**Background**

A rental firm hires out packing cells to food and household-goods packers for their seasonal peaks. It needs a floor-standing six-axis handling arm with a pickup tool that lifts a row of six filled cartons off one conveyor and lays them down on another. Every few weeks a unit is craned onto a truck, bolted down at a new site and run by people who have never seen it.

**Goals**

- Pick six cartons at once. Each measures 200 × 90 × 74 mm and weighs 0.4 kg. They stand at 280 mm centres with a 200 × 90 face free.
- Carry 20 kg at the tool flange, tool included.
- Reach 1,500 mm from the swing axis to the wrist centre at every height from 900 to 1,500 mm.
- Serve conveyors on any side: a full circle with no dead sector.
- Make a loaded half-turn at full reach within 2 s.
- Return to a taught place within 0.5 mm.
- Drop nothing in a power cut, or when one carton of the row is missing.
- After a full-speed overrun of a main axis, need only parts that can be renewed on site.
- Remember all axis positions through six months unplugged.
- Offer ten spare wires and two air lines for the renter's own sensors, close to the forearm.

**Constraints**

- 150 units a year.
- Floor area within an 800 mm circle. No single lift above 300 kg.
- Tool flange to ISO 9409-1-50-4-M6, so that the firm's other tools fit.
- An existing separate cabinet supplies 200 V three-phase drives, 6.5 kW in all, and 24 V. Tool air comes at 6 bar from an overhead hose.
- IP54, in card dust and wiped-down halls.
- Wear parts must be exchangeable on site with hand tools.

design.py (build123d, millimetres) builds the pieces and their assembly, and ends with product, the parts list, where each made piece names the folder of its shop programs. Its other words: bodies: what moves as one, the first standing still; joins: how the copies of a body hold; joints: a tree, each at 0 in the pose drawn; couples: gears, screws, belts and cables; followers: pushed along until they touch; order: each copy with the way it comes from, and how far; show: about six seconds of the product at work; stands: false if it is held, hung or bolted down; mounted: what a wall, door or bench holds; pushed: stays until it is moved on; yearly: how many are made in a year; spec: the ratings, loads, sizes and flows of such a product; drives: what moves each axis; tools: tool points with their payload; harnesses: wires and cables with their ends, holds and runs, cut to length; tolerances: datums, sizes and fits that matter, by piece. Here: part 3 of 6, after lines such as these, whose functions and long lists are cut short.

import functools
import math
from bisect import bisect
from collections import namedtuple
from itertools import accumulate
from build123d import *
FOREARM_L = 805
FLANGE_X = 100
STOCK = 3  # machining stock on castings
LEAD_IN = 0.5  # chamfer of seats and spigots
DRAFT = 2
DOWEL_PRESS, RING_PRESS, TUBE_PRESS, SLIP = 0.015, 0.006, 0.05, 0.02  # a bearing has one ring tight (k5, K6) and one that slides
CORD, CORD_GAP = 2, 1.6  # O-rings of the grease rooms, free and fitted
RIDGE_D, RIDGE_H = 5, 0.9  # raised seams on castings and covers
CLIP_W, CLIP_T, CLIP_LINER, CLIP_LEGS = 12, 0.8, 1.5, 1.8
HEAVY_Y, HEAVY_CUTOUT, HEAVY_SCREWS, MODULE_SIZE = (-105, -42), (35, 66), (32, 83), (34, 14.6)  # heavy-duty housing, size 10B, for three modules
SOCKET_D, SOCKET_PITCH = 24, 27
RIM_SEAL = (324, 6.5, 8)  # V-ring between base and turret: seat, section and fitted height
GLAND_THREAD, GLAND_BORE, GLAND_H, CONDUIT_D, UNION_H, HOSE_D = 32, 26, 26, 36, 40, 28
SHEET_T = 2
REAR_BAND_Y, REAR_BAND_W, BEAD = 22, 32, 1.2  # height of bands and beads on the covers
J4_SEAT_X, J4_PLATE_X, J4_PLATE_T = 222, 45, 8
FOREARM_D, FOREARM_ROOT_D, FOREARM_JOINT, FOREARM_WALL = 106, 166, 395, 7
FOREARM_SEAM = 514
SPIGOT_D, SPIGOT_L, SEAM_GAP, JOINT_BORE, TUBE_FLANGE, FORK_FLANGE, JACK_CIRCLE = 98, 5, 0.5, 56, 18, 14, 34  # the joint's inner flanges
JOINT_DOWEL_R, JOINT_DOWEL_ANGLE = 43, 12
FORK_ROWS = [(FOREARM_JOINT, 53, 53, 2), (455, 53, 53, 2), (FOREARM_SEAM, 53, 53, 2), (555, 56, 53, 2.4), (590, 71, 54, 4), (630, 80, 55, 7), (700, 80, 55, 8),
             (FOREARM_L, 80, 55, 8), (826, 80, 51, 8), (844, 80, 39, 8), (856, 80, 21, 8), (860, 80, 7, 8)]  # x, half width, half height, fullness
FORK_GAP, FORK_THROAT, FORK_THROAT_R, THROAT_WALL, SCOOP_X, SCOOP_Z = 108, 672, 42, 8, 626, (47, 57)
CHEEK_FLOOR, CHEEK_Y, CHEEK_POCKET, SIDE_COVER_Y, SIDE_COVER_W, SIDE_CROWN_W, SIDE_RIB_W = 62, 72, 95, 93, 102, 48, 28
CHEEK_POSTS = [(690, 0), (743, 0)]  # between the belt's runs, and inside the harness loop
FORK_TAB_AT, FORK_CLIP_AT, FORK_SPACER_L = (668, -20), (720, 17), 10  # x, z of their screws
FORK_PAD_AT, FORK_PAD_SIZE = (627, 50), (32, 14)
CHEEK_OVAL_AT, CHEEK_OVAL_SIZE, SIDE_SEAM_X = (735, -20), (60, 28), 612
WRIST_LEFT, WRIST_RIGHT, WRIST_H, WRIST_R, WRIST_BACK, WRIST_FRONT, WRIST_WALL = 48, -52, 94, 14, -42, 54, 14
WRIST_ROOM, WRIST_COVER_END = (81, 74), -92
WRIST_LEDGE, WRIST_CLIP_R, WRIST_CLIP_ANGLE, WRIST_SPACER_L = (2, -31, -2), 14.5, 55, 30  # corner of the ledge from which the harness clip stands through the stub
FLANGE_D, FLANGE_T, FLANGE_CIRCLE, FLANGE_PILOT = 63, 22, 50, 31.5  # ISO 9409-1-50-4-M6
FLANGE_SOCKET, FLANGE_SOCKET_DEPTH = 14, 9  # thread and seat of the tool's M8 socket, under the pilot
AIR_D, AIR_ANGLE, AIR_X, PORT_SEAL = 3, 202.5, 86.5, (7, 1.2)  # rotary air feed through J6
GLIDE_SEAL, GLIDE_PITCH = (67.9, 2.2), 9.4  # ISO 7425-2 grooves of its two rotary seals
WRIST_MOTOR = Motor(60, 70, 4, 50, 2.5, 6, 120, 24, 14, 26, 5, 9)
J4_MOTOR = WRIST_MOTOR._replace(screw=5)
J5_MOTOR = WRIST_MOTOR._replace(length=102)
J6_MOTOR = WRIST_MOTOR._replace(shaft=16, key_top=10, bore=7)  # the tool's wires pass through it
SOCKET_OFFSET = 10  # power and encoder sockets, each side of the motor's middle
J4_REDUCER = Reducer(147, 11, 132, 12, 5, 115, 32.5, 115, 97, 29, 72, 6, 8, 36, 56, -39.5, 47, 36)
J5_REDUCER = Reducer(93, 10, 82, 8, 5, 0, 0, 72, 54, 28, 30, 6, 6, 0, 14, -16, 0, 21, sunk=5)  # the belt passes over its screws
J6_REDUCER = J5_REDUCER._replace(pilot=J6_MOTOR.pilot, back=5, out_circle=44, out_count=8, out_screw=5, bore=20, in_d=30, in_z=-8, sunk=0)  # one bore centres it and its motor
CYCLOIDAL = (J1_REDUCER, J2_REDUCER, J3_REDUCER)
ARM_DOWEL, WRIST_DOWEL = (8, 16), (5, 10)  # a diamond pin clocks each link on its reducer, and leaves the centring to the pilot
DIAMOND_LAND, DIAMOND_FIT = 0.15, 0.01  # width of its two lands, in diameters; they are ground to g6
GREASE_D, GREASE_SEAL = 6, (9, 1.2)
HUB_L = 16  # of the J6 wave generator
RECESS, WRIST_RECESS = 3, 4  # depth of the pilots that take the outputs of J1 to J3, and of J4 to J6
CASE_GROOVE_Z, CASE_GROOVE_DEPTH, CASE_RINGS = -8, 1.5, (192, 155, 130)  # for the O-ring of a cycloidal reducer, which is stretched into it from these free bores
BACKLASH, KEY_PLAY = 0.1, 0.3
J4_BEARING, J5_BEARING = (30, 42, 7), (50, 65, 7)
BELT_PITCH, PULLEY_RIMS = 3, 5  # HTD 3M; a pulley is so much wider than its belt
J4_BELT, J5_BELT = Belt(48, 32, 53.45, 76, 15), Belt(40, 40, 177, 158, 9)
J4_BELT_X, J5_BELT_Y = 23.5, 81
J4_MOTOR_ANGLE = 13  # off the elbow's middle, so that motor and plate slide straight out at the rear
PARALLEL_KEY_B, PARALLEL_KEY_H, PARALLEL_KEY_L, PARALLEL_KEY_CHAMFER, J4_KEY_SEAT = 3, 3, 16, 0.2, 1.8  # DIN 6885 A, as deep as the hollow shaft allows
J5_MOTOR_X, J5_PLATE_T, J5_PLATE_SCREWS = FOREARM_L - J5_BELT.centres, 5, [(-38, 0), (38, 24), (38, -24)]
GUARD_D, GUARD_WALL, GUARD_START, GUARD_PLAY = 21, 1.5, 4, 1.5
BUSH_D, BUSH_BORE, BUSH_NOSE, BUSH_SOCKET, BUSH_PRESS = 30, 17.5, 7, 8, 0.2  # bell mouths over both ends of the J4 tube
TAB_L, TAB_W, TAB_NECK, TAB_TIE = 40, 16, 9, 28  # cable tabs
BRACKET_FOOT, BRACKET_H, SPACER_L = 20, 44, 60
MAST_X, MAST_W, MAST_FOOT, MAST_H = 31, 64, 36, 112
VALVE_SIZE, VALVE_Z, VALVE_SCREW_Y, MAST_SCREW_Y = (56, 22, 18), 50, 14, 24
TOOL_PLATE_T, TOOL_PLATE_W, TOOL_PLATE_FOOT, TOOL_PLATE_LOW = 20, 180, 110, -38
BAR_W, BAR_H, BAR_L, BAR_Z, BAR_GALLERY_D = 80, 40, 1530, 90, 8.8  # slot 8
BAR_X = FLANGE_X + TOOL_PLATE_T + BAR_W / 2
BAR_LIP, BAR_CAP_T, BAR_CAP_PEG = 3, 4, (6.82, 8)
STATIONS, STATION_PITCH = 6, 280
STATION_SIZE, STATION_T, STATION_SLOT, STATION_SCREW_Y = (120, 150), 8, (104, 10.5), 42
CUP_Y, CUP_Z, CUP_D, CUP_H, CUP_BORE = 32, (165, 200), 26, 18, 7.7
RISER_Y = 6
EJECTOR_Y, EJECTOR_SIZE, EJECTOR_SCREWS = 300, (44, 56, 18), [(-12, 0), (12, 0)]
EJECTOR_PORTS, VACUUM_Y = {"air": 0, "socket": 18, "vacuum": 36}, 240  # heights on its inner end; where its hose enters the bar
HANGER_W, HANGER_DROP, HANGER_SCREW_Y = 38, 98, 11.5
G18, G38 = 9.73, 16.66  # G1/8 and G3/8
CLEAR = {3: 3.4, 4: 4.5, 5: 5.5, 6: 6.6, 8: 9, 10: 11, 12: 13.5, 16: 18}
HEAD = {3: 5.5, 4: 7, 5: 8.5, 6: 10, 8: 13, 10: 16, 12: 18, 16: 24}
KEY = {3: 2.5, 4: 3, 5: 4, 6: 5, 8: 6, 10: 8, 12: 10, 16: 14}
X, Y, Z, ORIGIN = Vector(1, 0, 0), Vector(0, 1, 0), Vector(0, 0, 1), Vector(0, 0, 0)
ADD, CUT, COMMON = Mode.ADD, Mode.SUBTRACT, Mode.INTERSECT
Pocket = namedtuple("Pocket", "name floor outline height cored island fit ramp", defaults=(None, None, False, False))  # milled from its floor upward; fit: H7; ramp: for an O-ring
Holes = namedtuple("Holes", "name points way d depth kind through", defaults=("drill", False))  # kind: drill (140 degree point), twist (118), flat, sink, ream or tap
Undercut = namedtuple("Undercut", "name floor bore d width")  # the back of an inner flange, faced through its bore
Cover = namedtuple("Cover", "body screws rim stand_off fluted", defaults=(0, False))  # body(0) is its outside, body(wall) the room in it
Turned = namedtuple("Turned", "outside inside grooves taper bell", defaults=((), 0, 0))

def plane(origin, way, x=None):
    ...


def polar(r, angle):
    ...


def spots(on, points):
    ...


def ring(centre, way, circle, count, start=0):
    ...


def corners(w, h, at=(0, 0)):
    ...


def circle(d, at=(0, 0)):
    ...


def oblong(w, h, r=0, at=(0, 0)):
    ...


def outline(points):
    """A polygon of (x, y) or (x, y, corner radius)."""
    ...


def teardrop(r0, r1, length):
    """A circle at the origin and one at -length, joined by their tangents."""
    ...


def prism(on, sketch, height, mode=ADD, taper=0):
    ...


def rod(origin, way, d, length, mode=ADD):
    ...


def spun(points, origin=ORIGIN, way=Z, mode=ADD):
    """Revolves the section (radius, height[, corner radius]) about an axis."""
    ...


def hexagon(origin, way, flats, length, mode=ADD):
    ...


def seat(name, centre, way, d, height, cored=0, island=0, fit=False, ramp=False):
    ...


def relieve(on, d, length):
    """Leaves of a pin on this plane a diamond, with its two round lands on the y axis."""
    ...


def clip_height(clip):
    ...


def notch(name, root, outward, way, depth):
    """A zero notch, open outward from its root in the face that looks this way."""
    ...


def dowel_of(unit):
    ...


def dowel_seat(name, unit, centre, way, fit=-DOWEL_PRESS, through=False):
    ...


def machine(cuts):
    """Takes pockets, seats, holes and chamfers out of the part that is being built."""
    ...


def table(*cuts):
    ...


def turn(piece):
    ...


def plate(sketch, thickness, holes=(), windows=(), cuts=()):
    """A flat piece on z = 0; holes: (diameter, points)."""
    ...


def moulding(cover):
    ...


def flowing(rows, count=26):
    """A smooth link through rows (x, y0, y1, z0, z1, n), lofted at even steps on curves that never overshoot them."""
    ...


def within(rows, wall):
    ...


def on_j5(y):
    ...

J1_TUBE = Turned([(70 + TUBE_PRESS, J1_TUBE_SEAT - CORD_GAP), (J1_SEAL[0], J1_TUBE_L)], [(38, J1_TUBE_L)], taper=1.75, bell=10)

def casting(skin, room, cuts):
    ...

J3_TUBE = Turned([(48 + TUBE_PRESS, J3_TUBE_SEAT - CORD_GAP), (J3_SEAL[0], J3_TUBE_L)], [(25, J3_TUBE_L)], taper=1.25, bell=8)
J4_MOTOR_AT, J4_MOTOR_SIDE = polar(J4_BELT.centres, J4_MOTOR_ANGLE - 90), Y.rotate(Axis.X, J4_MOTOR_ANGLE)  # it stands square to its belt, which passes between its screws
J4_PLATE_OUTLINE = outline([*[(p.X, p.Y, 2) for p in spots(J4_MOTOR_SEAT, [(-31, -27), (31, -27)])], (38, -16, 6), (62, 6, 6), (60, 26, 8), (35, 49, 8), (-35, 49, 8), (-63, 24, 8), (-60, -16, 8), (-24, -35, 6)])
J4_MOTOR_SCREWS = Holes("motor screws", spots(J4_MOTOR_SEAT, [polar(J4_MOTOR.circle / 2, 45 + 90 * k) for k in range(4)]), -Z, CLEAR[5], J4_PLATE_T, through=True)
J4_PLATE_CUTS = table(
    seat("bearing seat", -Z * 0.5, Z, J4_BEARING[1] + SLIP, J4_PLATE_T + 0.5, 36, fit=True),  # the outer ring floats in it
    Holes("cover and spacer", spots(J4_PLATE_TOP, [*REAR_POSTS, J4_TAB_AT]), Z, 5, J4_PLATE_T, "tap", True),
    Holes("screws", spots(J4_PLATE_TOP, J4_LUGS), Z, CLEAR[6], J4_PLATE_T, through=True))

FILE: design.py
def make_j4_motor_plate():
    slots = [Pos(p) * Rot(0, 0, J4_MOTOR_ANGLE) * oblong(d, d + 2, d)  # to tension the belt
             for p, d in [(Vector(J4_MOTOR_AT), J4_MOTOR.pilot + 0.5), *[(p, CLEAR[5] + 0.3) for p in J4_MOTOR_SCREWS.points]]]
    slots += [Pos(p) * Rot(0, 0, J4_MOTOR_ANGLE) * oblong(w, 40, at=(0, -20)) for p, w in [(Vector(J4_MOTOR_AT), 24), *[(p, 5.2) for p in J4_MOTOR_SCREWS.points[2:]]]]
    return plate(J4_PLATE_OUTLINE, J4_PLATE_T, [(39, [ORIGIN])], slots, J4_PLATE_CUTS.values())


# ======================================================================== Forearm and wrist
ROOT_X = J4_SEAT_X + J4_REDUCER.out_z - WRIST_RECESS
ROOT_WEB, TUBE_END = 14, FOREARM_JOINT - SEAM_GAP
JOINT_X = FOREARM_JOINT - SPIGOT_L  # six M8 at 10 kN clamp the fork here; between them, the reducer's screws and their key pass the flange
JOINT_DOWEL = Vector(JOINT_X, *polar(JOINT_DOWEL_R, JOINT_DOWEL_ANGLE))


def joint_screws(x, start=0):
    return ring(X * x, X, J4_REDUCER.out_circle, J4_REDUCER.out_count, start)


TUBE_CUTS = table(
    seat("root face", X * ROOT_X, -X, FOREARM_ROOT_D + 10, STOCK),
    seat("J4 output pilot", X * (ROOT_X + WRIST_RECESS), -X, J4_REDUCER.out_d, WRIST_RECESS, fit=True),
    Holes("reducer screws", joint_screws(ROOT_X, 30), -X, CLEAR[8], ROOT_WEB + STOCK, through=True),
    dowel_seat("J4 dowel", J4_REDUCER, X * (ROOT_X + WRIST_RECESS), -X),
    notch("J4 zero", Vector(ROOT_X, 0, 4 - FOREARM_ROOT_D / 2), -Z, -X, 8),
    Holes("jacking holes", ring(X * ROOT_X, -X, JACK_CIRCLE, 4, 45), -X, 6, ROOT_WEB + STOCK, "tap", True),
    Holes("guard tube", [X * ROOT_X], -X, GUARD_D + 0.1, ROOT_WEB + STOCK, "ream", True),
    seat("end face", X * TUBE_END, X, FOREARM_D + 16, STOCK, JOINT_BORE - 10),
    seat("socket", X * JOINT_X, X, SPIGOT_D, SPIGOT_L - SEAM_GAP, JOINT_BORE - 10, fit=True),
    Holes("key ways and spot faces", joint_screws(JOINT_X, 30), X, 14, JOINT_X - ROOT_X - ROOT_WEB, "flat"),
    Holes("fork screws", joint_screws(JOINT_X), X, 8, TUBE_FLANGE + 2, "tap", True),
    Holes("fork dowel", [JOINT_DOWEL], X, WRIST_DOWEL[0] - DOWEL_PRESS, WRIST_DOWEL[1] / 2, "ream"))


@functools.cache
def tube_skin():
    with BuildPart() as skin:
        spun([(0, ROOT_X - STOCK), (FOREARM_ROOT_D / 2, ROOT_X - STOCK), (FOREARM_ROOT_D / 2, ROOT_X + 13, 6), (63, ROOT_X + 32, 40), (FOREARM_D / 2 + 1, ROOT_X + 100, 300),
              (FOREARM_D / 2, TUBE_END + STOCK), (0, TUBE_END + STOCK)], way=X)
    return skin.part


@functools.cache
def tube_room():
    with BuildPart() as room:
        r, bore = FOREARM_D / 2 - FOREARM_WALL, JOINT_BORE / 2 - 2
        spun([(0, ROOT_X + ROOT_WEB + STOCK), (58, ROOT_X + ROOT_WEB + STOCK, 6), (r, ROOT_X + 104), (r, JOINT_X - TUBE_FLANGE, 5), (bore, JOINT_X - TUBE_FLANGE, 4),
              (bore, FOREARM_JOINT + 10), (0, FOREARM_JOINT + 10)], way=X)
    return room.part


def make_forearm_tube():
    return casting(tube_skin(), tube_room(), TUBE_CUTS)


def cheek(width):
    """The outline round both pulleys."""
    return oblong(J5_BELT.centres + width, width, width, (FOREARM_L - J5_BELT.centres / 2, 0))


FORK_SECTIONS = [(x, -w, w, -h, h, n) for x, w, h, n in FORK_ROWS]
STUB_SHOULDER = 5 + CHEEK_FLOOR + WRIST_RIGHT - 1  # stands off the inner ring, which floats
STUB = Turned([(84, 5), (55.97, STUB_SHOULDER), (J5_BEARING[0] - SLIP, STUB_SHOULDER + J5_BEARING[2] + 2)], [(42, STUB_SHOULDER + J5_BEARING[2] + 2)], bell=6)
STUB_CIRCLE = 72

FORK_CUTS = table(
    *[Pocket(f"{name} cover face", plane(way * CHEEK_Y, way), cheek(SIDE_COVER_W + 24), STOCK, cheek(CHEEK_POCKET - 10)) for name, way in (("left", Y), ("right", -Y))],
    *[Pocket(f"{name} cheek", plane(way * CHEEK_FLOOR, way), cheek(CHEEK_POCKET), CHEEK_Y - CHEEK_FLOOR) for name, way in (("left", Y), ("right", -Y))],
    *[Holes(f"{name} cover screws", [Vector(x, 0, z) + way * CHEEK_FLOOR for x, z in CHEEK_POSTS], way, 4, 9.5, "tap") for name, way in (("left", Y), ("right", -Y))],
    seat("J5 reducer pilot", on_j5(FORK_GAP / 2 - 1), Y, J5_REDUCER.nose, CHEEK_FLOOR - FORK_GAP / 2 + 1, fit=True),
    Holes("J5 reducer screws", ring(on_j5(CHEEK_FLOOR), Y, J5_REDUCER.circle, J5_REDUCER.count, 22.5), Y, 5, 8, "tap", True),
    Holes("plate screws", spots(plane((J5_MOTOR_X, CHEEK_FLOOR, 0), Y), J5_PLATE_SCREWS), Y, 4, 8.5, "tap"),
    seat("stub pilot", on_j5(1 - FORK_GAP / 2), -Y, 56, CHEEK_FLOOR - FORK_GAP / 2 + 1, fit=True),
    Holes("stub screws", ring(on_j5(-CHEEK_FLOOR), -Y, STUB_CIRCLE, 4, 45), -Y, 5, 8, "tap", True),
    Holes("tab", spots(plane(Y * -CHEEK_FLOOR, -Y), [FORK_TAB_AT]), -Y, 5, 10, "tap"),
    Holes("spacer", spots(plane(Y * -CHEEK_FLOOR, -Y), [FORK_CLIP_AT]), -Y, 5, 8, "tap", True),
    notch("J5 zero", on_j5(-CHEEK_Y) + X * (SIDE_COVER_W / 2 + 0.5), X, -Y, CHEEK_Y - FORK_GAP / 2 + 1),
    seat("spigot end", X * JOINT_X, -X, FOREARM_D + 10, STOCK, JOINT_BORE - 10),
    seat("spigot", X * FOREARM_JOINT, -X, SPIGOT_D + 44, SPIGOT_L, island=SPIGOT_D - 0.06, fit=True),
    seat("cable way", X * (JOINT_X + FORK_FLANGE + STOCK + 1), -X, JOINT_BORE, FORK_FLANGE + STOCK + 1, JOINT_BORE - 10),
    Undercut("screw face", plane(X * (JOINT_X + FORK_FLANGE), -X), JOINT_BORE, J4_REDUCER.out_circle + 15, 5),
    Holes("joint screws", joint_screws(JOINT_X), -X, CLEAR[8], FORK_FLANGE, through=True),
    Holes("joint dowel", [JOINT_DOWEL], -X, WRIST_DOWEL[0] + SLIP, WRIST_DOWEL[1] / 2 + 1, "ream"),
    Holes("key ways", joint_screws(FORK_THROAT), X, G38, THROAT_WALL + 1, "tap", True),
    Holes("pads", [Vector(FORK_PAD_AT[0] + i * 9, k * FORK_PAD_AT[1], 58) for i in (-1, 1) for k in (-1, 1)], Z, 4, 5, "tap"))


@functools.cache
def fork_skin():
    with BuildPart() as skin:
        add(flowing(FORK_SECTIONS, 36))
        rod(X * (FOREARM_JOINT + 5), -X, SPIGOT_D + 2 * STOCK, SPIGOT_L + STOCK + 5)
        prism(plane(Y * -(CHEEK_Y + 12), Y), cheek(SIDE_COVER_W + 1), 2 * (CHEEK_Y + 12))  # carries the covers' seats all round
        spun([(FOREARM_D / 2 - 1.2, 0), (FOREARM_D / 2 + 3, -4), (FOREARM_D / 2 + 3, 4)], X * FOREARM_SEAM, X, CUT)
        prism(Plane.XY.offset(-70), oblong(300, FORK_GAP, FORK_THROAT_R, (FORK_THROAT + 150, 0)), 140, CUT)
        prism(plane(X * FORK_THROAT, X), oblong(94, 84, 34), 40, CUT)  # a flat for the plugs of the key ways
        for k in (-1, 1):
            rod((FOREARM_SEAM + 3, 0, k * (FOREARM_D / 2 + RIDGE_H - RIDGE_D / 2)), (1, 0, k / 60), RIDGE_D, SCOOP_X - FOREARM_SEAM + 10)  # ridge along the middle
            add(Solid.make_loft([(Pos(x + 150, 0, k * z) * oblong(300, FORK_GAP + wider, r)).outer_wire()  # the throat's edge is scooped out
                                 for x, z, wider, r in ((FORK_THROAT + 1, SCOOP_Z[0], -2, FORK_THROAT_R), (SCOOP_X, SCOOP_Z[1], 6, FORK_GAP / 2))], ruled=True), mode=CUT)
            rod((FORK_THROAT - 1, 0, k * (SCOOP_Z[0] + RIDGE_H - RIDGE_D / 2)), (SCOOP_X - FORK_THROAT, 0, k * (SCOOP_Z[1] - SCOOP_Z[0])), RIDGE_D, FORK_THROAT - SCOOP_X - 8)  # the ridge runs on down it
            prism(plane(Y * k * (CHEEK_Y + STOCK), Y * k), oblong(500, 200, at=(700, 0)), 20, CUT)
            prism(Plane.XY.offset(50), oblong(*FORK_PAD_SIZE, 4, (FORK_PAD_AT[0], k * FORK_PAD_AT[1])), 8, taper=DRAFT)
    return skin.part


@functools.cache
def fork_room():
    with BuildPart() as room:
        add(flowing([*within([(JOINT_X + FORK_FLANGE + STOCK, *FORK_SECTIONS[0][1:]), *FORK_SECTIONS[1:4]], FOREARM_WALL), (590, -52, 52, -47, 47, 3), (SCOOP_X, -53, 53, -46, 46, 4),
                     (FORK_THROAT - THROAT_WALL, -53, 53, -42, 42, 5)], 14))
        rod(X * (FOREARM_JOINT + 20), -X, JOINT_BORE - 2 * STOCK, SPIGOT_L + 30)
        for way in (Y, -Y):
            prism(plane(way * (CHEEK_FLOOR + STOCK), way), cheek(CHEEK_POCKET - 2 * STOCK), 17)
        prism(plane((J5_MOTOR_X, 0, 0), Y), oblong(J5_MOTOR.side + 5, J5_MOTOR.side + 4, 6), CHEEK_Y)
        prism(plane((J5_MOTOR_X - 4, 0, 0), -Y), oblong(66, 56, 16), CHEEK_Y)
        prism(plane(Y * -(FORK_GAP / 2 + BEAD), -Y), oblong(*CHEEK_OVAL_SIZE, CHEEK_OVAL_SIZE[1], CHEEK_OVAL_AT), -5)
    return room.part


def make_fork():
    return casting(fork_skin(), fork_room(), FORK_CUTS)


J5_PLATE_CUTS = table(Holes("motor screws", ring(ORIGIN, -Z, J5_MOTOR.circle, 4, 45), -Z, 4, J5_PLATE_T, "tap", True))


def make_j5_motor_plate():
    shape = outline([(x, k * y, 4) for k in (1, -1) for x, y in [(-45, 10), (-28, 34), (46, 34)][::k]])
    slots = [oblong(7, 5, 5, p) for p in J5_PLATE_SCREWS]  # to tension the belt
    return plate(shape, J5_PLATE_T, [(J5_MOTOR.pilot + 0.3, [ORIGIN])], slots, J5_PLATE_CUTS.values())


def side_cover_body(wall):
    with BuildPart() as body:
        rows = [(CHEEK_Y - wall, SIDE_COVER_W - 2 * wall), (CHEEK_Y + 8 - 0.6 * wall, SIDE_COVER_W - 0.6 - 2 * wall), (SIDE_COVER_Y - wall, SIDE_CROWN_W - 0.5 * wall)]
        hull = Solid.make_loft([(plane(Y * y, Y) * cheek(width)).outer_wire() for y, width in rows], ruled=True)
        if not wall:  # a seam runs across it, and a rib along it
            add(Pos(Y * RIDGE_H) * hull)
            prism(plane((SIDE_SEAM_X, rows[1][0], 0), Y), oblong(3, SIDE_COVER_W - 10), SIDE_COVER_Y - CHEEK_Y, COMMON, DRAFT)
            prism(plane(Y * SIDE_COVER_Y, Y), cheek(SIDE_RIB_W), BEAD, taper=30)
        add(hull)
    return body.part


SIDE_COVER = Cover(side_cover_body, FORK_CUTS["left cover screws"], plane(Y * CHEEK_Y, Y), CHEEK_Y - CHEEK_FLOOR)


def make_side_cover():
    return moulding(SIDE_COVER)


WRIST_Y, WRIST_W = (WRIST_LEFT + WRIST_RIGHT) / 2, WRIST_LEFT - WRIST_RIGHT
J6_MOTOR_X, WRIST_SIDE = WRIST_FRONT - WRIST_WALL, 10
AIR_SPOT = polar(J6_REDUCER.circle / 2, AIR_ANGLE)
ROOM_LEFT, WRIST_CLIP_RADIAL = WRIST_LEFT - WRIST_SIDE, X.rotate(Axis.Y, -WRIST_CLIP_ANGLE)
WRIST_CUTS = table(
    Pocket("motor room", plane(X * WRIST_LEDGE[0], -X), oblong(*WRIST_ROOM, 10.5, (ROOM_LEFT - WRIST_ROOM[0] / 2, 0)), WRIST_LEDGE[0] - WRIST_BACK),
    *[Pocket(name, plane(X * J6_MOTOR_X, -X), oblong(w, h, 10.5, (ROOM_LEFT - w / 2, (WRIST_ROOM[1] - h) / 2)), J6_MOTOR_X - WRIST_LEDGE[0])
      for name, w, h in (("motor room beside the ledge", ROOM_LEFT - WRIST_LEDGE[1], WRIST_ROOM[1]), ("motor room under the ledge", WRIST_ROOM[0], WRIST_ROOM[1] / 2 + WRIST_LEDGE[2]))],
    Holes("cover screws", spots(plane(X * WRIST_BACK, -X), corners(48, WRIST_H - 11, (WRIST_Y, 0))), -X, 3, 8, "tap"),
    Pocket("front face", plane(X * WRIST_FRONT, X), oblong(WRIST_W + 12, WRIST_H + 12, 12, (WRIST_Y, 0)), 1),
    seat("motor and reducer pilot", X * (J6_MOTOR_X - 1), X, J6_MOTOR.pilot, WRIST_WALL + 1, fit=True),
    Holes("motor screws", ring(X * WRIST_FRONT, X, J6_MOTOR.circle, 4, 45), X, 4, WRIST_WALL, "tap", True),
    Holes("reducer screws", ring(X * WRIST_FRONT, X, J6_REDUCER.circle, J6_REDUCER.count), X, 5, 10.3, "tap"),
    Holes("O-ring", [Vector(WRIST_FRONT, *AIR_SPOT)], X, *PORT_SEAL, "flat"),
    Holes("air way", [Vector(WRIST_FRONT, *AIR_SPOT)], X, AIR_D, WRIST_WALL, through=True),
    Holes("air", [Vector(J6_MOTOR_X, *AIR_SPOT)], -X, 5, 5.5, "tap"),
    seat("J5 output pilot", Y * (WRIST_LEFT - WRIST_RECESS), Y, J5_REDUCER.out_d, WRIST_RECESS, fit=True),
    Holes("J5 screws", ring(Y * WRIST_LEFT, Y, J5_REDUCER.out_circle, J5_REDUCER.out_count, 30), Y, CLEAR[6], WRIST_SIDE, through=True),
    dowel_seat("J5 dowel", J5_REDUCER, Y * (WRIST_LEFT - WRIST_RECESS), Y, through=WRIST_SIDE - WRIST_RECESS),
    seat("bearing seat", Y * (WRIST_RIGHT + J5_BEARING[2]), -Y, J5_BEARING[1] - RING_PRESS, J5_BEARING[2], fit=True),
    seat("cable way", Y * (WRIST_RIGHT + 10), -Y, J5_BEARING[1] - 5, 3),
    Holes("spacer", [WRIST_CLIP_RADIAL * WRIST_CLIP_R + Y * (WRIST_RIGHT + 10)], -Y, 5, WRIST_LEDGE[1] - WRIST_RIGHT - 10, "tap", True),
    notch("J5 zero", Vector(WRIST_FRONT - 4, WRIST_RIGHT, 0), X, -Y, 4))


def make_wrist_body():
    with BuildPart() as body:
        prism(plane(X * WRIST_BACK, X), oblong(WRIST_W, WRIST_H, WRIST_R, (WRIST_Y, 0)), WRIST_FRONT - WRIST_BACK + 1)
        machine(WRIST_CUTS.values())
    return body.part


def wrist_cover_body(wall):
    with BuildPart() as body:
        prism(plane(X * (WRIST_BACK + wall), -X), oblong(WRIST_W - 2 * wall, WRIST_H - 2 * wall, WRIST_R - wall, (WRIST_Y, 0)), WRIST_BACK - WRIST_COVER_END, taper=3)
        fillet(body.edges().group_by(Axis.X)[0], 8 - wall)
    return body.part


WRIST_COVER = Cover(wrist_cover_body, WRIST_CUTS["cover screws"], plane(X * WRIST_BACK, -X), fluted=True)


def make_wrist_cover():
    return moulding(WRIST_COVER)


COLLAR_L = 31
FLANGE_BACK = FLANGE_X - FLANGE_T
COLLAR_X = WRIST_FRONT + J6_REDUCER.flange
COLLAR_AIR_Z, FLANGE_AIR_Z = AIR_X - COLLAR_X, FLANGE_X - AIR_X
GLIDE_Z = [COLLAR_AIR_Z + k * GLIDE_PITCH / 2 for k in (-1, 1)]
COLLAR = Turned([(J6_REDUCER.d, COLLAR_L)], [(J6_REDUCER.nose + SLIP, FLANGE_BACK - COLLAR_X - 0.5), (FLANGE_D + 0.3, COLLAR_L)],
                [(COLLAR_AIR_Z, 3, FLANGE_D + 4), *[(z, GLIDE_SEAL[1], GLIDE_SEAL[0]) for z in GLIDE_Z]])
AIR_RADIAL = Vector(*polar(1, AIR_ANGLE))
COLLAR_CUTS = table(
    Holes("screws", ring(Z * COLLAR_L, Z, J6_REDUCER.circle, J6_REDUCER.count), Z, CLEAR[5], COLLAR_L, through=True),
    notch("J6 zero", Z * COLLAR_L - AIR_RADIAL * (FLANGE_D / 2 - 4), -AIR_RADIAL, Z, 1.5),
    Holes("O-ring", [Vector(*AIR_SPOT)], -Z, *PORT_SEAL, "flat"),
    Holes("air inlet", [Vector(*AIR_SPOT)], -Z, AIR_D, COLLAR_AIR_Z + 3),
    Holes("air to the groove", [AIR_RADIAL * (J6_REDUCER.d / 2) + Z * COLLAR_AIR_Z], AIR_RADIAL, AIR_D - 0.5, 15.5, through=True),
    Holes("plug", [AIR_RADIAL * (J6_REDUCER.d / 2) + Z * COLLAR_AIR_Z], AIR_RADIAL, 4, 4.2, "tap"))
FLANGE = Turned([(FLANGE_D, FLANGE_T)], [(FLANGE_PILOT, 6), (27, FLANGE_SOCKET_DEPTH), (FLANGE_SOCKET - 2, FLANGE_T)], taper=0.8)  # from the tool's face; its ground and hard-chromed rim runs in the seals
FLANGE_SCREWS = ring(ORIGIN, -Z, J6_REDUCER.out_circle, J6_REDUCER.out_count, 22.5)
FLANGE_ZERO = Vector(-AIR_RADIAL.X, AIR_RADIAL.Y)
FLANGE_CUTS = table(
    Holes("screw heads", FLANGE_SCREWS, -Z, 9.5, 7, "flat"),
    Holes("screws", [p + Z * 7 for p in FLANGE_SCREWS], -Z, CLEAR[5], FLANGE_T - 7, through=True),
    Holes("tool screws", ring(ORIGIN, -Z, FLANGE_CIRCLE, 4, 45), -Z, 6, 12, "tap"),
    Holes("dowel", [-Y * (FLANGE_CIRCLE / 2)], -Z, 6, 7, "ream"),
    Holes("socket", [Z * FLANGE_SOCKET_DEPTH], -Z, FLANGE_SOCKET, FLANGE_T - FLANGE_SOCKET_DEPTH, "tap", True),
    Holes("O-ring", [Y * (FLANGE_CIRCLE / 2)], -Z, *PORT_SEAL, "flat"),
    Holes("air outlet", [Y * (FLANGE_CIRCLE / 2)], -Z, AIR_D, FLANGE_AIR_Z + 1),
    notch("J6 zero", FLANGE_ZERO * (FLANGE_D / 2 - 3), FLANGE_ZERO, -Z, 6.5),
    seat("J6 output pilot", Z * (FLANGE_T - WRIST_RECESS), Z, J6_REDUCER.out_d, WRIST_RECESS, FLANGE_SOCKET - 2, fit=True),
    dowel_seat("J6 dowel", J6_REDUCER, Z * (FLANGE_T - WRIST_RECESS), Z),
    Holes("air from the groove", [Vector(0, FLANGE_D / 2, FLANGE_AIR_Z)], Y, AIR_D - 0.5, 7))


def turned_piece(piece, cuts=None):
    with BuildPart() as part:
        turn(piece)
        machine(cuts.values() if cuts else ())
    return part.part


def make_air_collar():
    return turned_piece(COLLAR, COLLAR_CUTS)


def make_tool_flange():
    return turned_piece(FLANGE, FLANGE_CUTS)


# ======================================================================== Gears, shafts and cable guides, all
J4_INPUT_X = J4_SEAT_X + J4_REDUCER.in_z
J4_SHAFT_L = J4_INPUT_X - J4_BELT_X + (J4_BELT.width + PULLEY_RIMS) / 2
J4_SHOULDER, J4_KEY_Z = J4_INPUT_X - J4_PLATE_X + 0.5, J4_INPUT_X - J4_BELT_X
J4_SHAFT = Turned([(J4_REDUCER.in_d, 6), (33, J4_SHOULDER), (J4_BEARING[0] + RING_PRESS, J4_SHOULDER + J4_BEARING[2]), (J4_BEARING[0] - SLIP, J4_SHAFT_L)], [(GUARD_D + 2 * GUARD_PLAY, J4_SHAFT_L)])
J4_SHAFT_CUTS = table(
    seat("pilot", Z * 2.5, -Z, J4_REDUCER.bore + 4, 2.5, 24, fit=True),
    Holes("screws", ring(ORIGIN, -Z, J4_REDUCER.in_circle, 6), -Z, CLEAR[4], 6, through=True),
    Pocket("key seat", plane((J4_BEARING[0] / 2 - J4_KEY_SEAT, 0, J4_KEY_Z), X, Z), oblong(PARALLEL_KEY_L, PARALLEL_KEY_B, PARALLEL_KEY_B), J4_KEY_SEAT))
STUB_CUTS = table(Holes("screws", ring(ORIGIN, -Z, STUB_CIRCLE, 4, 45), -Z, CLEAR[5], 5, through=True))


def make_j1_cable_tube():
    return turned_piece(J1_TUBE)


def make_j3_cable_tube():
    return turned_piece(J3_TUBE)


def make_j4_drive_shaft():
    return turned_piece(J4_SHAFT, J4_SHAFT_CUTS)


GUARD_L = ROOT_X + ROOT_WEB + STOCK + BUSH_SOCKET + 2 - GUARD_START
BUSH = Turned([(BUSH_D, BUSH_NOSE + BUSH_SOCKET)], [(BUSH_BORE, BUSH_NOSE), (GUARD_D - BUSH_PRESS, BUSH_NOSE + BUSH_SOCKET)], bell=5)


def make_tube_bush():
    return turned_piece(BUSH)


def make_j4_cable_tube():
    with BuildPart() as tube:
        add(plate(circle(GUARD_D), GUARD_L, [(GUARD_D - 2 * GUARD_WALL, [ORIGIN])]))
        chamfer(tube.edges().filter_by(GeomType.CIRCLE).sort_by(SortBy.RADIUS)[:2], LEAD_IN)
    return tube.part


def make_wrist_stub():
    return turned_piece(STUB, STUB_CUTS)


def involute(module, teeth):
    """A spur gear's outline, 20 degrees, with a tooth on +x."""
    pitch, pressure = module * teeth / 2, math.radians(20)
    base, root, tip = pitch * math.cos(pressure), pitch - 1.25 * module, pitch + module + 0.05

    def half(r):
        a = math.acos(min(base / r, 1))
        return math.degrees((math.pi * module / 2 - BACKLASH) / (2 * pitch) + math.tan(pressure) - pressure - math.tan(a) + a)

    low = max(base, root)
    with BuildSketch() as sketch:
        with BuildLine():
            for angle in (360 * k / teeth for k in range(teeth)):
                for side in (-1, 1):
                    ThreePointArc(*[polar(r, angle + side * half(r)) for r in (low, (low + tip) / 2, tip)])
                    if low > root:
                        Line(polar(root, angle + side * half(root)), polar(low, angle + side * half(low)))
                Line(polar(tip, angle - half(tip)), polar(tip, angle + half(tip)))
                Line(polar(root, angle + half(root)), polar(root, angle + 360 / teeth - half(root)))
        make_face()
    return sketch.face()


def cut_teeth(module, teeth, width):
    prism(Plane.XY, Face(circle(module * (teeth + 6)).outer_wire(), [involute(module, teeth).outer_wire()]), width, CUT)


def pinion_blank(gears, motor):
    return Turned([(gears.module * (gears.pinion + 2), gears.width), (gears.hub_d, gears.length)], [(motor.shaft, gears.length)])


def pinion_screw(gears, motor):
    return Holes("set screw", [Vector(0, gears.hub_d / 2, (gears.width + gears.length) / 2)], Y, 5, (gears.hub_d - motor.shaft) / 2 + 0.5, "tap", True)


def keyway(motor, start, length):
    prism(Plane.XY.offset(start), oblong(motor.key_top + KEY_PLAY, motor.key, at=((motor.key_top + KEY_PLAY) / 2, 0)), length, CUT)


def make_pinion(gears, motor):
    with BuildPart() as pinion:
        turn(pinion_blank(gears, motor))
        cut_teeth(gears.module, gears.pinion, gears.width)
        keyway(motor, 0, gears.length)
        machine([pinion_screw(gears, motor)])
    return pinion.part


def wheel_blank(gears, reducer):
    return Turned([(gears.module * (gears.wheel + 2), gears.width)], [(reducer.bore + 4, gears.width)])


def input_screw(reducer):
    return 5 if reducer.in_circle > 60 else 4


def wheel_screws(gears, reducer):
    return Holes("screws", ring(Z * gears.width, Z, reducer.in_circle, 6), Z, CLEAR[input_screw(reducer)], gears.width, through=True)


def make_centre_gear(gears, reducer):
    with BuildPart() as wheel:
        turn(wheel_blank(gears, reducer))
        cut_teeth(gears.module, gears.wheel, gears.width)
        machine([wheel_screws(gears, reducer)])
    return wheel.part


def tongue(start, end, width):
    """A strip along x that ends in a neck for a cable tie."""
    half = [(start, width / 2), (end - 19, width / 2, 1), (end - 19, TAB_NECK / 2, 1), (end - 5, TAB_NECK / 2, 1), (end - 5, TAB_W / 2, 1), (end, TAB_W / 2, 2)]
    return outline(half + [(x, -y, *r) for x, y, *r in half[::-1]])


def make_cable_tab():
    return plate(tongue(-TAB_W / 2, TAB_L, TAB_W), SHEET_T, [(CLEAR[5], [ORIGIN])])


def angle_bracket(foot, height, width, cuts):
    t = SHEET_T
    with BuildPart() as bracket:
        prism(Plane.XZ.offset(-width / 2), outline([(0, 0, 2 * t), (foot, 0), (foot, t), (t, t, t), (t, height), (0, height)]), width)
        prism(plane(-X, X, Z), tongue(-1, height, width), foot + 2, COMMON)
        machine(cuts.values())
    return bracket.part


BRACKET_CUTS = table(Holes("screw", [Vector(BRACKET_FOOT - 8, 0, SHEET_T)], Z, CLEAR[5], SHEET_T, through=True))
MAST_CUTS = table(
    Holes("screws", [Vector(MAST_FOOT - 10, k * MAST_SCREW_Y, SHEET_T) for k in (-1, 1)], Z, CLEAR[6], SHEET_T, through=True),
    Holes("valve", [Vector(SHEET_T, k * VALVE_SCREW_Y, VALVE_Z) for k in (-1, 1)], X, CLEAR[3], SHEET_T, through=True))


def make_cable_bracket():
    return angle_bracket(BRACKET_FOOT, BRACKET_H, TAB_W, BRACKET_CUTS)


def make_cable_mast():
    return angle_bracket(MAST_FOOT, MAST_H, MAST_W, MAST_CUTS)


# ======================================================================== Tool
BAR_TOP, BAR_FRONT = BAR_Z + BAR_H / 2, BAR_X + BAR_W / 2
STATION_Y = [STATION_PITCH * (k - (STATIONS - 1) / 2) for k in range(STATIONS)]
COLUMN_Y, RISERS_Y = ([y + k * apart for y in STATION_Y for k in (-1, 1)] for apart in (CUP_Y, RISER_Y))
TOOL_PLATE_OUTLINE = outline([(k * w / 2, z, 8) for k, w, z in ((1, TOOL_PLATE_FOOT, TOOL_PLATE_LOW), (1, TOOL_PLATE_W, BAR_Z - 30), (1, TOOL_PLATE_W, BAR_TOP),
                                                              (-1, TOOL_PLATE_W, BAR_TOP), (-1, TOOL_PLATE_W, BAR_Z - 30), (-1, TOOL_PLATE_FOOT, TOOL_PLATE_LOW))])
TOOL_PLATE_CUTS = table(
    seat("pilot", Z * 6, -Z, FLANGE_PILOT, 6, 24, fit=True),
    Holes("dowel", [Y * (FLANGE_CIRCLE / 2)], -Z, 6, 8, "ream"),
    Holes("flange screws", ring(Z * TOOL_PLATE_T, Z, FLANGE_CIRCLE, 4, 45), Z, CLEAR[6], TOOL_PLATE_T, through=True),
    Holes("bar screws", [Vector(k * 65, BAR_Z, TOOL_PLATE_T) for k in (-1, 0, 1)], Z, CLEAR[6], TOOL_PLATE_T, through=True),
    Holes("air", [Vector(0, -FLANGE_CIRCLE / 2, TOOL_PLATE_T)], Z, AIR_D, TOOL_PLATE_T, through=True),
    Holes("tee", [Vector(0, -FLANGE_CIRCLE / 2, TOOL_PLATE_T)], Z, 5, 6, "tap"))
CENTRING_RING = Turned([(FLANGE_PILOT - 0.02, 11.5)], [(24, 11.5)])


def make_tool_plate():
    return plate(TOOL_PLATE_OUTLINE, TOOL_PLATE_T, [(24, [ORIGIN])], cuts=TOOL_PLATE_CUTS.values())


def make_centring_ring():
    return turned_piece(CENTRING_RING)


def bar_section():
    """Outline and hollows of the 40 x 80 profile: six slots, two screw cores and a vacuum gallery."""
    half = [(4.1, 0), (4.1, BAR_LIP), (11, BAR_LIP), (11, 6.5), (4.5, 13)]
    slot = [(-u, v) for u, v in half] + half[::-1]
    points, hollows = [], []
    for k, (length, depth, slots) in enumerate([(BAR_W, BAR_H, (-20, 20)), (BAR_H, BAR_W, (0,))] * 2):
        side = [(-length / 2, 0, 3)] + [(at + u, v) for at in slots for u, v in slot]
        points += [(*tuple(Vector(u, v - depth / 2).rotate(Axis.Z, 90 * k))[:2], *r) for u, v, *r in side]
    chamber = [(7, 3), (4, 6), (4, 17.5), (7, 17.5), (7, 13), (14, 6)]
    for k in (-1, 1):
        hollows += [outline([(k * x, z) for x, z in chamber] + [(k * x, -z) for x, z in chamber[::-1]]), circle(6.8, (k * 20, 0))]
    return outline(points), hollows + [circle(BAR_GALLERY_D)] + [oblong(4.6, 4.6, 1, p) for p in corners(BAR_W - 9, BAR_H - 9)]


BAR_CUTS = table(
    Holes("cup ways", [Vector(0, y, BAR_H / 2) for y in RISERS_Y], Z, AIR_D, BAR_H / 2 - 2),
    Holes("cups", [Vector(0, y, BAR_H / 2) for y in RISERS_Y], Z, 5, 6, "tap"),
    Holes("ejector ways", [Vector(0, k * VACUUM_Y, -BAR_H / 2) for k in (-1, 1)], -Z, AIR_D, BAR_H / 2 - 2),
    Holes("ejectors", [Vector(0, k * VACUUM_Y, -BAR_H / 2) for k in (-1, 1)], -Z, 5, 6, "tap"),
    *[Holes(f"{name} plug", [way * (BAR_L / 2)], way, G18, 9, "tap", True) for name, way in (("left", Y), ("right", -Y))])


def make_tool_bar():
    shape, hollows = bar_section()
    with BuildPart() as bar:
        with BuildSketch(Plane.XZ):
            add(shape)
            add(hollows, mode=CUT)
        extrude(amount=BAR_L / 2, both=True)
        machine(BAR_CUTS.values())
    return bar.part


STATION_CUTS = table(Holes("screws", [X * k * STATION_SCREW_Y for k in (-1, 1)], -Z, CLEAR[6], STATION_T, through=True))


def make_station_plate():
    w, h = STATION_SIZE
    low = -BAR_H / 2
    shape = outline([(-w / 2, low, 3), (w / 2, low, 3), (w / 2, low + h, 12), (-w / 2, low + h, 12)])
    slots = [oblong(*STATION_SLOT, STATION_SLOT[1], (0, z - BAR_Z)) for z in CUP_Z]
    return plate(shape, STATION_T, windows=slots, cuts=STATION_CUTS.values())


HANGER_CUTS = table(
    Holes("screws", [X * k * HANGER_SCREW_Y for k in (-1, 1)], -Z, CLEAR[6], STATION_T, through=True),
    Holes("ejector", [Vector(u, -v - HANGER_DROP) for u, v in EJECTOR_SCREWS], -Z, 3, STATION_T, "tap", True))


def make_ejector_hanger():
    window = oblong(18, HANGER_DROP - 32, 9, (0, -HANGER_DROP / 2))
    return plate(oblong(HANGER_W, HANGER_DROP + 24, 4, (0, 2 - HANGER_DROP / 2)), STATION_T, windows=[window], cuts=HANGER_CUTS.values())


# ======================================================================== Bought units
def socket_at(motor, side):
    return Vector(0.36 * motor.side, side * SOCKET_OFFSET, motor.encoder / 2 - motor.length)


def flange_threads(motor):
    return Holes("screws", ring(ORIGIN, Z, motor.circle, 4, 45), Z, motor.screw, motor.flange, "tap", True)


def make_motor(motor, threaded=False):
    """Stator, brake and encoder; the flange's face is z = 0."""
    body = motor.length - motor.encoder
    with BuildPart() as case:
        prism(Plane.XY, oblong(motor.side, motor.side, motor.side / 9), -motor.flange)
        prism(Plane.XY, outline([(*polar(motor.side * 0.535, 22.5 + 45 * k), motor.side / 10) for k in range(8)]), -body)
        spun(corners(motor.side / 4, 1, (motor.side * 0.615, -0.7 * body)), mode=CUT)  # joint of the brake's housing
        spun([(0, -body), (0.34 * motor.side, -body), (0.34 * motor.side, -motor.length, 4), (0, -motor.length)])
        prism(Plane.XY.offset(-body), oblong(0.36 * motor.side, 44, 2, (0.18 * motor.side, 0)), 2 - motor.encoder)
        for side, size in ((1, (18.4, 13) if motor.side > 100 else (14.2, 10)), (-1, (13.3, 7.3))):
            prism(plane(socket_at(motor, side), X), oblong(*size), -11, CUT)
        rod(ORIGIN, Z, motor.pilot - SLIP, motor.pilot_h)
        rod(Z * motor.pilot_h, -Z, motor.shaft + 0.08, body, CUT)
        if motor.bore:
            rod(ORIGIN, -Z, motor.bore, motor.length, CUT)
        machine([flange_threads(motor) if threaded else flange_threads(motor)._replace(d=CLEAR[motor.screw], kind="drill")])
    return case.part


def key(motor, start, length):
    prism(plane(Z * (start + length / 2), X), oblong(motor.key - 0.02, length, motor.key), motor.key_top)


def make_rotor(motor):
    with BuildPart() as rotor:
        rod(Z * motor.shaft_l, -Z, motor.shaft - 0.01, motor.shaft_l + motor.length - motor.encoder - motor.pilot_h - 0.1)
        chamfer(rotor.edges().filter_by(GeomType.CIRCLE), 0.5)
        key(motor, 8, motor.shaft_l - 10)
        if motor.bore:
            rod(Z * motor.shaft_l, -Z, motor.bore, motor.shaft_l + motor.length, CUT)
    return rotor.part


def make_reducer_case(unit, start, air=False):
    nose_z = unit.out_z - (RECESS if unit in CYCLOIDAL else WRIST_RECESS) - 1
    with BuildPart() as case:
        rod(ORIGIN, Z, unit.d, unit.flange)
        rod(ORIGIN, Z, unit.nose - 0.04, nose_z)
        if unit.back:
            rod(ORIGIN, -Z, unit.pilot - SLIP, unit.back)
        chamfer(case.edges().filter_by(GeomType.CIRCLE).group_by(Axis.Z)[0] + case.edges().filter_by(GeomType.CIRCLE).group_by(Axis.Z)[-1], LEAD_IN)
        rod(Z * 2, Z, unit.out_d + 0.06, nose_z, CUT)
        rod(Z * 2, -Z, unit.in_d + 0.08, unit.back + 2, CUT)
        machine([Holes("screws", ring(ORIGIN, Z, unit.circle, unit.count, start), -Z, CLEAR[unit.screw], unit.flange, through=True)])
        if unit.sunk:
            machine([Holes("screw heads", ring(ORIGIN, Z, unit.circle, unit.count, start), -Z, HEAD[unit.screw] + 0.5, unit.sunk, "flat")])
        if unit in CYCLOIDAL:
            spun(corners(2 * CASE_GROOVE_DEPTH, 1.35 * CORD, (unit.pilot / 2, CASE_GROOVE_Z)), mode=CUT)
        if air:  # the tool's air passes through the flange's spare pin hole
            rod(AIR_SPOT, Z, AIR_D, unit.flange, CUT)
    return case.part


def output_threads(unit, start):
    return Holes("output", ring(Z * unit.out_z, Z, unit.out_circle, unit.out_count, start), Z, unit.out_screw, 2 * unit.out_screw + 1, "tap", True)


def input_threads(unit):
    return Holes("input", ring(Z * unit.in_z, -Z, unit.in_circle, 6), -Z, input_screw(unit), 12, "tap", True)


def make_reducer_output(unit, start):
    with BuildPart() as output:
        rod(Z * unit.out_z, -Z, unit.out_d - SLIP, unit.out_z - 2.1)
        chamfer(output.edges().filter_by(GeomType.CIRCLE), LEAD_IN)
        if unit.in_circle:
            rod(ORIGIN, Z, unit.bore, unit.out_z, CUT)
        elif unit.bore:
            rod(ORIGIN, Z, unit.in_d + 0.08, HUB_L + 0.1, CUT)
        if unit is J6_REDUCER:  # its guard tube keeps the wires off the motor's shaft
            for d, mode in ((J6_MOTOR.bore - 1, ADD), (J6_MOTOR.bore - 2, CUT)):
                rod(Z * unit.out_z, -Z, d, unit.out_z + WRIST_WALL + J6_MOTOR.length - 8, mode)
        d, length = dowel_of(unit)
        machine([output_threads(unit, start), Holes("dowel", [Vector(unit.dowel_r, 0, unit.out_z)], Z, d + SLIP, length / 2 + 1)])
        if unit in CYCLOIDAL:
            rod((0, -unit.dowel_r, 0), Z, GREASE_D, unit.out_z, CUT)
    return output.part


def hub_screw(unit, motor):
    return Holes("set screw", [Vector(0, unit.in_d / 2, unit.in_z + 6)], Y, 5, (unit.in_d - motor.shaft) / 2 + 0.5, "tap", True)


def make_reducer_input(unit, motor=None, spigot=0):
    """A hollow sleeve with a flange face, a keyed hub for the motor's shaft, or a keyed shaft."""
    with BuildPart() as shaft:
        rod(Z * unit.in_z, Z, unit.in_d, (HUB_L if unit.bore and motor else 2) - unit.in_z)
        if spigot:
            rod(Z * unit.in_z, -Z, unit.bore + 3.97, spigot)
        if unit.in_circle:
            rod(Z * 2, -Z, unit.bore, 60, CUT)
            machine([input_threads(unit)])
        elif unit.bore:
            rod(Z * unit.in_z, Z, motor.shaft, HUB_L - 2 - unit.in_z, CUT)
            keyway(motor, unit.in_z, HUB_L - 2 - unit.in_z)
            machine([hub_screw(unit, motor)])
            if motor.bore:
                rod(ORIGIN, Z, motor.bore, HUB_L, CUT)
        else:
            key(motor, unit.in_z + 1, 12)
    return shaft.part


def pitch_radius(teeth):
    return teeth * BELT_PITCH / (2 * math.pi)


def belt_point(belt, s, out):
    """The point s along the pitch line from the top of the driven pulley, and so far outside it."""
    r1, r2, centres = pitch_radius(belt.driven), pitch_radius(belt.driver), belt.centres
    slope = math.asin((r1 - r2) / centres)
    run, wrap = centres * math.cos(slope), r2 * (math.pi - 2 * slope)
    x, r, angle, straight = ((0, r1, math.pi / 2 - slope, s) if s < run else (centres, r2, math.pi / 2 - slope - (s - run) / r2, 0) if s < run + wrap else
                             (centres, r2, slope - math.pi / 2, s - run - wrap) if s < 2 * run + wrap else (0, r1, slope - math.pi / 2 - (s - 2 * run - wrap) / r1, 0))
    return Vector(x + (r + out) * math.cos(angle) + straight * math.sin(angle), (r + out) * math.sin(angle) - straight * math.cos(angle))


def make_belt(belt):
    tooth = [(-1, -0.42), (-0.55, -1.5), (0.55, -1.5), (1, -0.42)]
    inside = Wire.make_polygon([belt_point(belt, (k + 0.5) * BELT_PITCH + u, out) for k in range(belt.teeth) for u, out in tooth])
    back = Rot(0, 0, 180) * teardrop(*[pitch_radius(n) + 0.85 for n in (belt.driven, belt.driver)], belt.centres)
    with BuildPart() as part:
        prism(Plane.XY.offset(-belt.width / 2), Face(back.outer_wire(), [inside]), belt.width)
    return part.part


def pulley_places(place, belt):
    """Both pulleys, each with a groove turned to a tooth of the belt."""
    marks = [belt_point(belt, (k + 0.5) * BELT_PITCH, 0) for k in (belt.teeth - 5, belt.centres // BELT_PITCH + 5)]
    return [place * plane(X * x, Z, mark - X * x).location for x, mark in zip((0, belt.centres), marks)]

def make_pulley(belt, teeth, bore=WRIST_MOTOR.shaft):
    """With flanges for a motor's shaft, or with a hub that stands on the J4 bearing's inner ring."""
    r, length = pitch_radius(teeth) - 0.42, belt.width + PULLEY_RIMS
    groove = [(-1.12, 0), (-0.7, 1.25), (0.7, 1.25), (1.12, 0)]
    with BuildPart() as pulley:
        prism(Plane.XY.offset(-length / 2), outline([polar(r - deep, 360 * k / teeth + math.degrees(u / r)) for k in range(teeth) for u, deep in groove]), length)
        if bore == WRIST_MOTOR.shaft:
            for way in (Z, -Z):
                rod(way * (length / 2), -way, 2 * r + 5, 1.5)
            keyway(WRIST_MOTOR, -length / 2, length)
        else:
            rod(ORIGIN, -Z, bore + 3, J4_KEY_Z - J4_SHOULDER - J4_BEARING[2])
            keyway(WRIST_MOTOR._replace(key=PARALLEL_KEY_B, key_top=bore / 2 - J4_KEY_SEAT + PARALLEL_KEY_H + 0.1), -length, 2 * length)
        rod(Z * -length, Z, bore, 2 * length, CUT)
        rod(ORIGIN, Y, 4, r + 1, CUT)
    return pulley.part


def make_parallel_key():
    with BuildPart() as key:
        with BuildSketch():
            SlotOverall(PARALLEL_KEY_L, PARALLEL_KEY_B)
        extrude(amount=PARALLEL_KEY_H)
        chamfer(key.faces().sort_by(Axis.Z)[0].edges() + key.faces().sort_by(Axis.Z)[-1].edges(), PARALLEL_KEY_CHAMFER)
    return key.part


def make_bearing_ring(size, outer):
    bore, outside, width = size
    land = bore + 0.3 * (outside - bore) + 0.1 * outer
    with BuildPart() as bearing_ring:
        add(turned_piece(Turned([(outside if outer else land, width)], [(land if outer else bore, width)])))
        track = [(land / 2 + r, width / 2 + z) for r, z in ((-0.2, -1.5), (0.8, -0.5), (0.8, 0.5), (-0.2, 1.5))]
        spun(track, mode=CUT if outer else ADD)
    return bearing_ring.part


def make_lip_seal(bore, outside, width):
    a, b = bore / 2, outside / 2
    with BuildPart() as seal:
        spun([(a + 1, 0), (b, 0), (b, width), (b - 1.5, width), (b - 1.5, 2), (a + 2.2, 2), (a + 2.2, width - 1), (a, width - 1), (a, width - 2.5)])
    return seal.part


def make_rim_seal():
    d, wide, high = RIM_SEAL
    with BuildPart() as seal:
        spun([(d / 2 + r, z) for r, z in ((-0.2, 0), (wide, 0), (wide, 4.5), (2, 4.5), (wide, high - 0.8), (wide - 0.5, high + 0.2), (-0.2, 5))])
    return seal.part


def make_glide_seal():
    """The PTFE ring with the O-ring that presses it on, as one"""
    return plate(circle(GLIDE_SEAL[0] + 0.5), GLIDE_SEAL[1] - 0.2, [(FLANGE_D - 0.1, [ORIGIN])])


def make_o_ring(bore, cord):
    with BuildPart() as seal:
        Torus((bore + cord) / 2, cord / 2)
    return seal.part


def make_screw(standard, size, length):
    with BuildPart() as screw:
        r, top = size / 2, {"ISO4762": size, "ISO7380": 0.55 * size}.get(standard, 0)
        head = {"ISO4762": [(r, 0), (HEAD[size] / 2, 0), (HEAD[size] / 2, 0.9 * top), (HEAD[size] / 2 - 0.1 * top, top)],
                "ISO7380": [(r, 0), (0.95 * size, 0), (0.95 * size, 0.2 * top), (0.75 * size, 0.7 * top), (0.42 * size, top)],
                "ISO10642": [(r, -0.62 * size), (1.12 * size, 0)], "ISO4026": [(r, 0)]}[standard]
        spun([(0, -length), (r - 0.4, -length), (r, 0.4 - length), *head, (0, top)])
        hexagon(Z * top, -Z, KEY[size] * (1 if standard == "ISO4762" else 0.7), 0.6 * top or 2, CUT)
    return screw.part


def make_washer():
    return plate(circle(30), 3, [(17, [ORIGIN])])


def make_dowel(d, length):
    with BuildPart() as dowel:
        rod(ORIGIN, Z, d, length)
        chamfer(dowel.edges().filter_by(GeomType.CIRCLE), d / 10)
    return dowel.part


def make_diamond_pin(d, length):
    """The round half is pressed in, with the lands square to the radius from the pilot."""
    with BuildPart() as pin:
        rod(ORIGIN, Z, d, length / 2)
        rod(Z * (length / 2), Z, d - DIAMOND_FIT, length / 2)
        chamfer([pin.edges().sort_by(Axis.Z)[k] for k in (0, -1)], d / 10)
        relieve(Plane.XY.offset(length / 2), d, length / 2)
    return pin.part


def make_spacer(size, length):
    with BuildPart() as spacer:
        hexagon(ORIGIN, Z, HEAD[size] - 0.5, length)
        rod(ORIGIN, -Z, size, 6)
        rod(Z * length, -Z, size, min(2 * size, length - 2), CUT)
    return spacer.part


def make_clip_band(clip):
    r, bend, end = clip_height(clip) - CLIP_T / 2, 1.5 + CLIP_T / 2, clip.screw + CLIP_W / 2
    leg = CLIP_LEGS - CLIP_T / 2
    fall = math.degrees(math.asin((clip_height(clip) - leg - bend) / (r + bend)))
    knee = polar(r + bend, fall)[0]
    with BuildPart() as band:
        with BuildLine(Plane.XZ) as path:
            Line((end, CLIP_T / 2), (0, CLIP_T / 2))
            CenterArc((0, clip_height(clip)), r, -90, -270 - fall)
            CenterArc((knee, leg + bend), bend, 180 - fall, 90 + fall)
            Line((knee, leg), (end, leg))
        with BuildSketch(plane((end, 0, CLIP_T / 2), -X)):
            Rectangle(CLIP_W, CLIP_T)
        sweep(path=path.line)
        rod(X * clip.screw, Z, 5.3, CLIP_LEGS, CUT)
        fillet(band.edges().filter_by(Axis.Z).group_by(Axis.X)[-1], 0.4 * CLIP_W)
    return band.part


def make_clip_liner(clip):
    with BuildPart() as liner:
        with BuildSketch(Plane.YZ) as channel:  # it grips the band's edges
            add(oblong(CLIP_W + 2.4, CLIP_LINER + 2 * CLIP_T, at=(0, CLIP_LINER / 2)))
            add([oblong(CLIP_W + 0.1, CLIP_T + 0.1, at=(0, CLIP_T / 2)), oblong(CLIP_W - 4, 1.2, at=(0, -0.5))], mode=CUT)
        extrude(amount=clip.run)
        revolve(channel.sketch, axis=Axis(Z * clip_height(clip), Y), revolution_arc=clip.arc)
        split(bisect_by=Plane.XY)
    return liner.part


def make_grommet():
    r = J6_MOTOR.bore / 2 + 0.2
    with BuildPart() as grommet:
        spun([(1, -5), (r, -5), (r, 0), (r + 1.5, 0), (r + 1.5, 1), (1, 1)])
    return grommet.part


def make_flange_socket():
    with BuildPart() as socket:
        rod(ORIGIN, -Z, FLANGE_SOCKET, 7)
        hexagon(ORIGIN, Z, 16, 3)
        rod(Z * 3, -Z, 8, 7, CUT)
    return socket.part


def make_plug(size=G18):
    with BuildPart() as plug:
        rod(ORIGIN, -Z, size, 7)
        hexagon(ORIGIN, -Z, round(size / 2), 4, CUT)
    return plug.part


def make_grease_nipple():
    with BuildPart() as nipple:
        spun([(0, -7), (G18 / 2, -7), (G18 / 2, 0), (2.2, 8), (3.2, 10.5), (2, 13), (0, 13)])
        hexagon(ORIGIN, Z, 11, 4)
    return nipple.part


def make_fitting(thread, thread_l, flats, height, tube, tail=0):
    """A straight push-in fitting; with a tail it takes a second tube behind the wall."""
    with BuildPart() as fitting:
        hexagon(ORIGIN, Z, flats, 0.35 * height)
        spun([(0, -thread_l), (thread / 2, -thread_l), (thread / 2, 0), (flats / 2 - 0.2, 0), (flats / 2 - 0.2, height - 2.5), (tube / 2 + 0.8, height - 2.5),
              (tube / 2 + 0.8, height - 1.2), (flats / 2 - 0.4, height - 1.2), (flats / 2 - 0.4, height), (0, height)])
        if tail:
            rod(ORIGIN, -Z, thread * 0.86, tail)
        rod(Z * height, -Z, tube, 0.5 * height, CUT)
        rod(Z * height, -Z, min(0.6 * tube, 6), 100, CUT)
    return fitting.part


def make_branch_fitting(ways, thread=5, size=8, tube=4):
    """An elbow or tee: its ports lie one size above the seat."""
    with BuildPart() as fitting:
        rod(ORIGIN, -Z, thread, size / 2)
        hexagon(ORIGIN, Z, size + 1, 3)
        rod(ORIGIN, Z, size + 0.6, 1.7 * size)
        for way in ways:
            rod(Z * size, way, size, size + 3)
        for way in ways:
            rod(Z * size, way, 0.6 * tube, 2 * size, CUT)
            rod(Z * size + way * (size + 3), -way, tube, 5, CUT)
        rod(Z * -size, Z, 0.65 * tube, 2.2 * size, CUT)
    return fitting.part


def module_pins(place, rows, pitch):
    """The contacts of the module in one of a frame's three places, with so many in each row."""
    return [(pitch[0] * (i - (count - 1) / 2), MODULE_SIZE[1] * place + pitch[1] * (j - (len(rows) - 1) / 2)) for j, count in enumerate(rows) for i in range(count)]


POWER_MODULES = {  # contacts, their amps, and the largest wire in mm2
    "A": (module_pins(1, (4, 4), (7.5, 6.5)), 16, 4), "B": (module_pins(0, (6, 6), (5, 6)), 10, 2.5), "C": (module_pins(-1, (6, 5, 6), (5, 4.2)), 10, 2.5)}
POWER_PINS = [p for pins, *_ in POWER_MODULES.values() for p in pins]
SIGNAL_PINS = [p for place in (-1, 0, 1) for p in module_pins(place, (6, 5, 6), (5, 4.2))]
USER_PINS = [(0, 0)] + [polar(r, 360 * k / count) for r, count in ((4, 5), (8.5, 11)) for k in range(count)]


def make_heavy_connector(male):
    """Power comes in on pins and signals leave by sockets; the coding pins stand on opposite sides."""
    with BuildPart() as housing:
        prism(Plane.XY, oblong(43, 93, 4), 4)
        prism(Plane.XY, oblong(42, 73, 5), 26)
        prism(Plane.XY, oblong(HEAVY_CUTOUT[0] - 1, HEAVY_CUTOUT[1] - 1, 3), -12)
        prism(Plane.XY.offset(26), oblong(35, 66, 3), -5, CUT)
        for k in (-1, 1):  # locking levers
            rod((-25, k * 49, 30), X, 7, 50)
            for side in (X, -X):
                prism(plane(side * 21, side, Y * k), outline([(u, v * k * side.X, 3) for u, v in ((14, 8), (28, 8), (56, 28), (50, 37), (14, 22))]), 3)
            rod((14.5 if male else -14.5, k * 30, 21), Z, 3.5, 5)
        machine([Holes("screws", spots(Plane.XY, corners(*HEAVY_SCREWS)), -Z, CLEAR[4], 4, through=True)])
        add([Solid.make_cylinder(1.25, 4.5, plane((*p, 21), Z if male else -Z)) for p in (POWER_PINS if male else SIGNAL_PINS)], mode=ADD if male else CUT)
        for k in range(4):  # joints of the modules
            prism(Plane.XY.offset(21), oblong(MODULE_SIZE[0], 0.6, at=(0, MODULE_SIZE[1] * (k - 1.5))), -1, CUT)
    return housing.part


def make_round_socket():
    with BuildPart() as socket:
        prism(Plane.XY, oblong(35, 35, 4), 3)
        rod(ORIGIN, Z, 29, 16)
        rod(ORIGIN, -Z, SOCKET_D - 0.4, 8)
        rod(Z * 16, -Z, 24, 4, CUT)
        machine([Holes("screws", spots(Plane.XY, corners(SOCKET_PITCH, SOCKET_PITCH)), -Z, CLEAR[3], 3, through=True),
                 Holes("contacts", spots(Plane.XY.offset(12), USER_PINS), Z, 1.6, 5, "flat")])
    return socket.part


def make_blanking_cap(d, height):
    r = d / 2
    with BuildPart() as cap:
        spun([(r - 2, -7), (r - 0.5, -7), (r + 0.4, -5), (r + 0.4, 0), (r + 5, 0), (r + 5, height, 2), (0, height), (0, height - 3), (r - 2, height - 3)])
    return cap.part


def make_gland():
    r, outside = GLAND_THREAD / 2, CONDUIT_D / 2 + 3
    with BuildPart() as gland:
        spun([(0, -10), (r, -10), (r, 0), (outside, 0), (outside, GLAND_H, 2), (0, GLAND_H)])
        hexagon(ORIGIN, Z, 2 * outside + 1, 6)
        spun([(0, -11), (GLAND_BORE / 2 + 2, -11), (GLAND_BORE / 2, -8), (GLAND_BORE / 2, 6), (CONDUIT_D / 2, 6), (CONDUIT_D / 2, GLAND_H), (0, GLAND_H)], mode=CUT)
    return gland.part
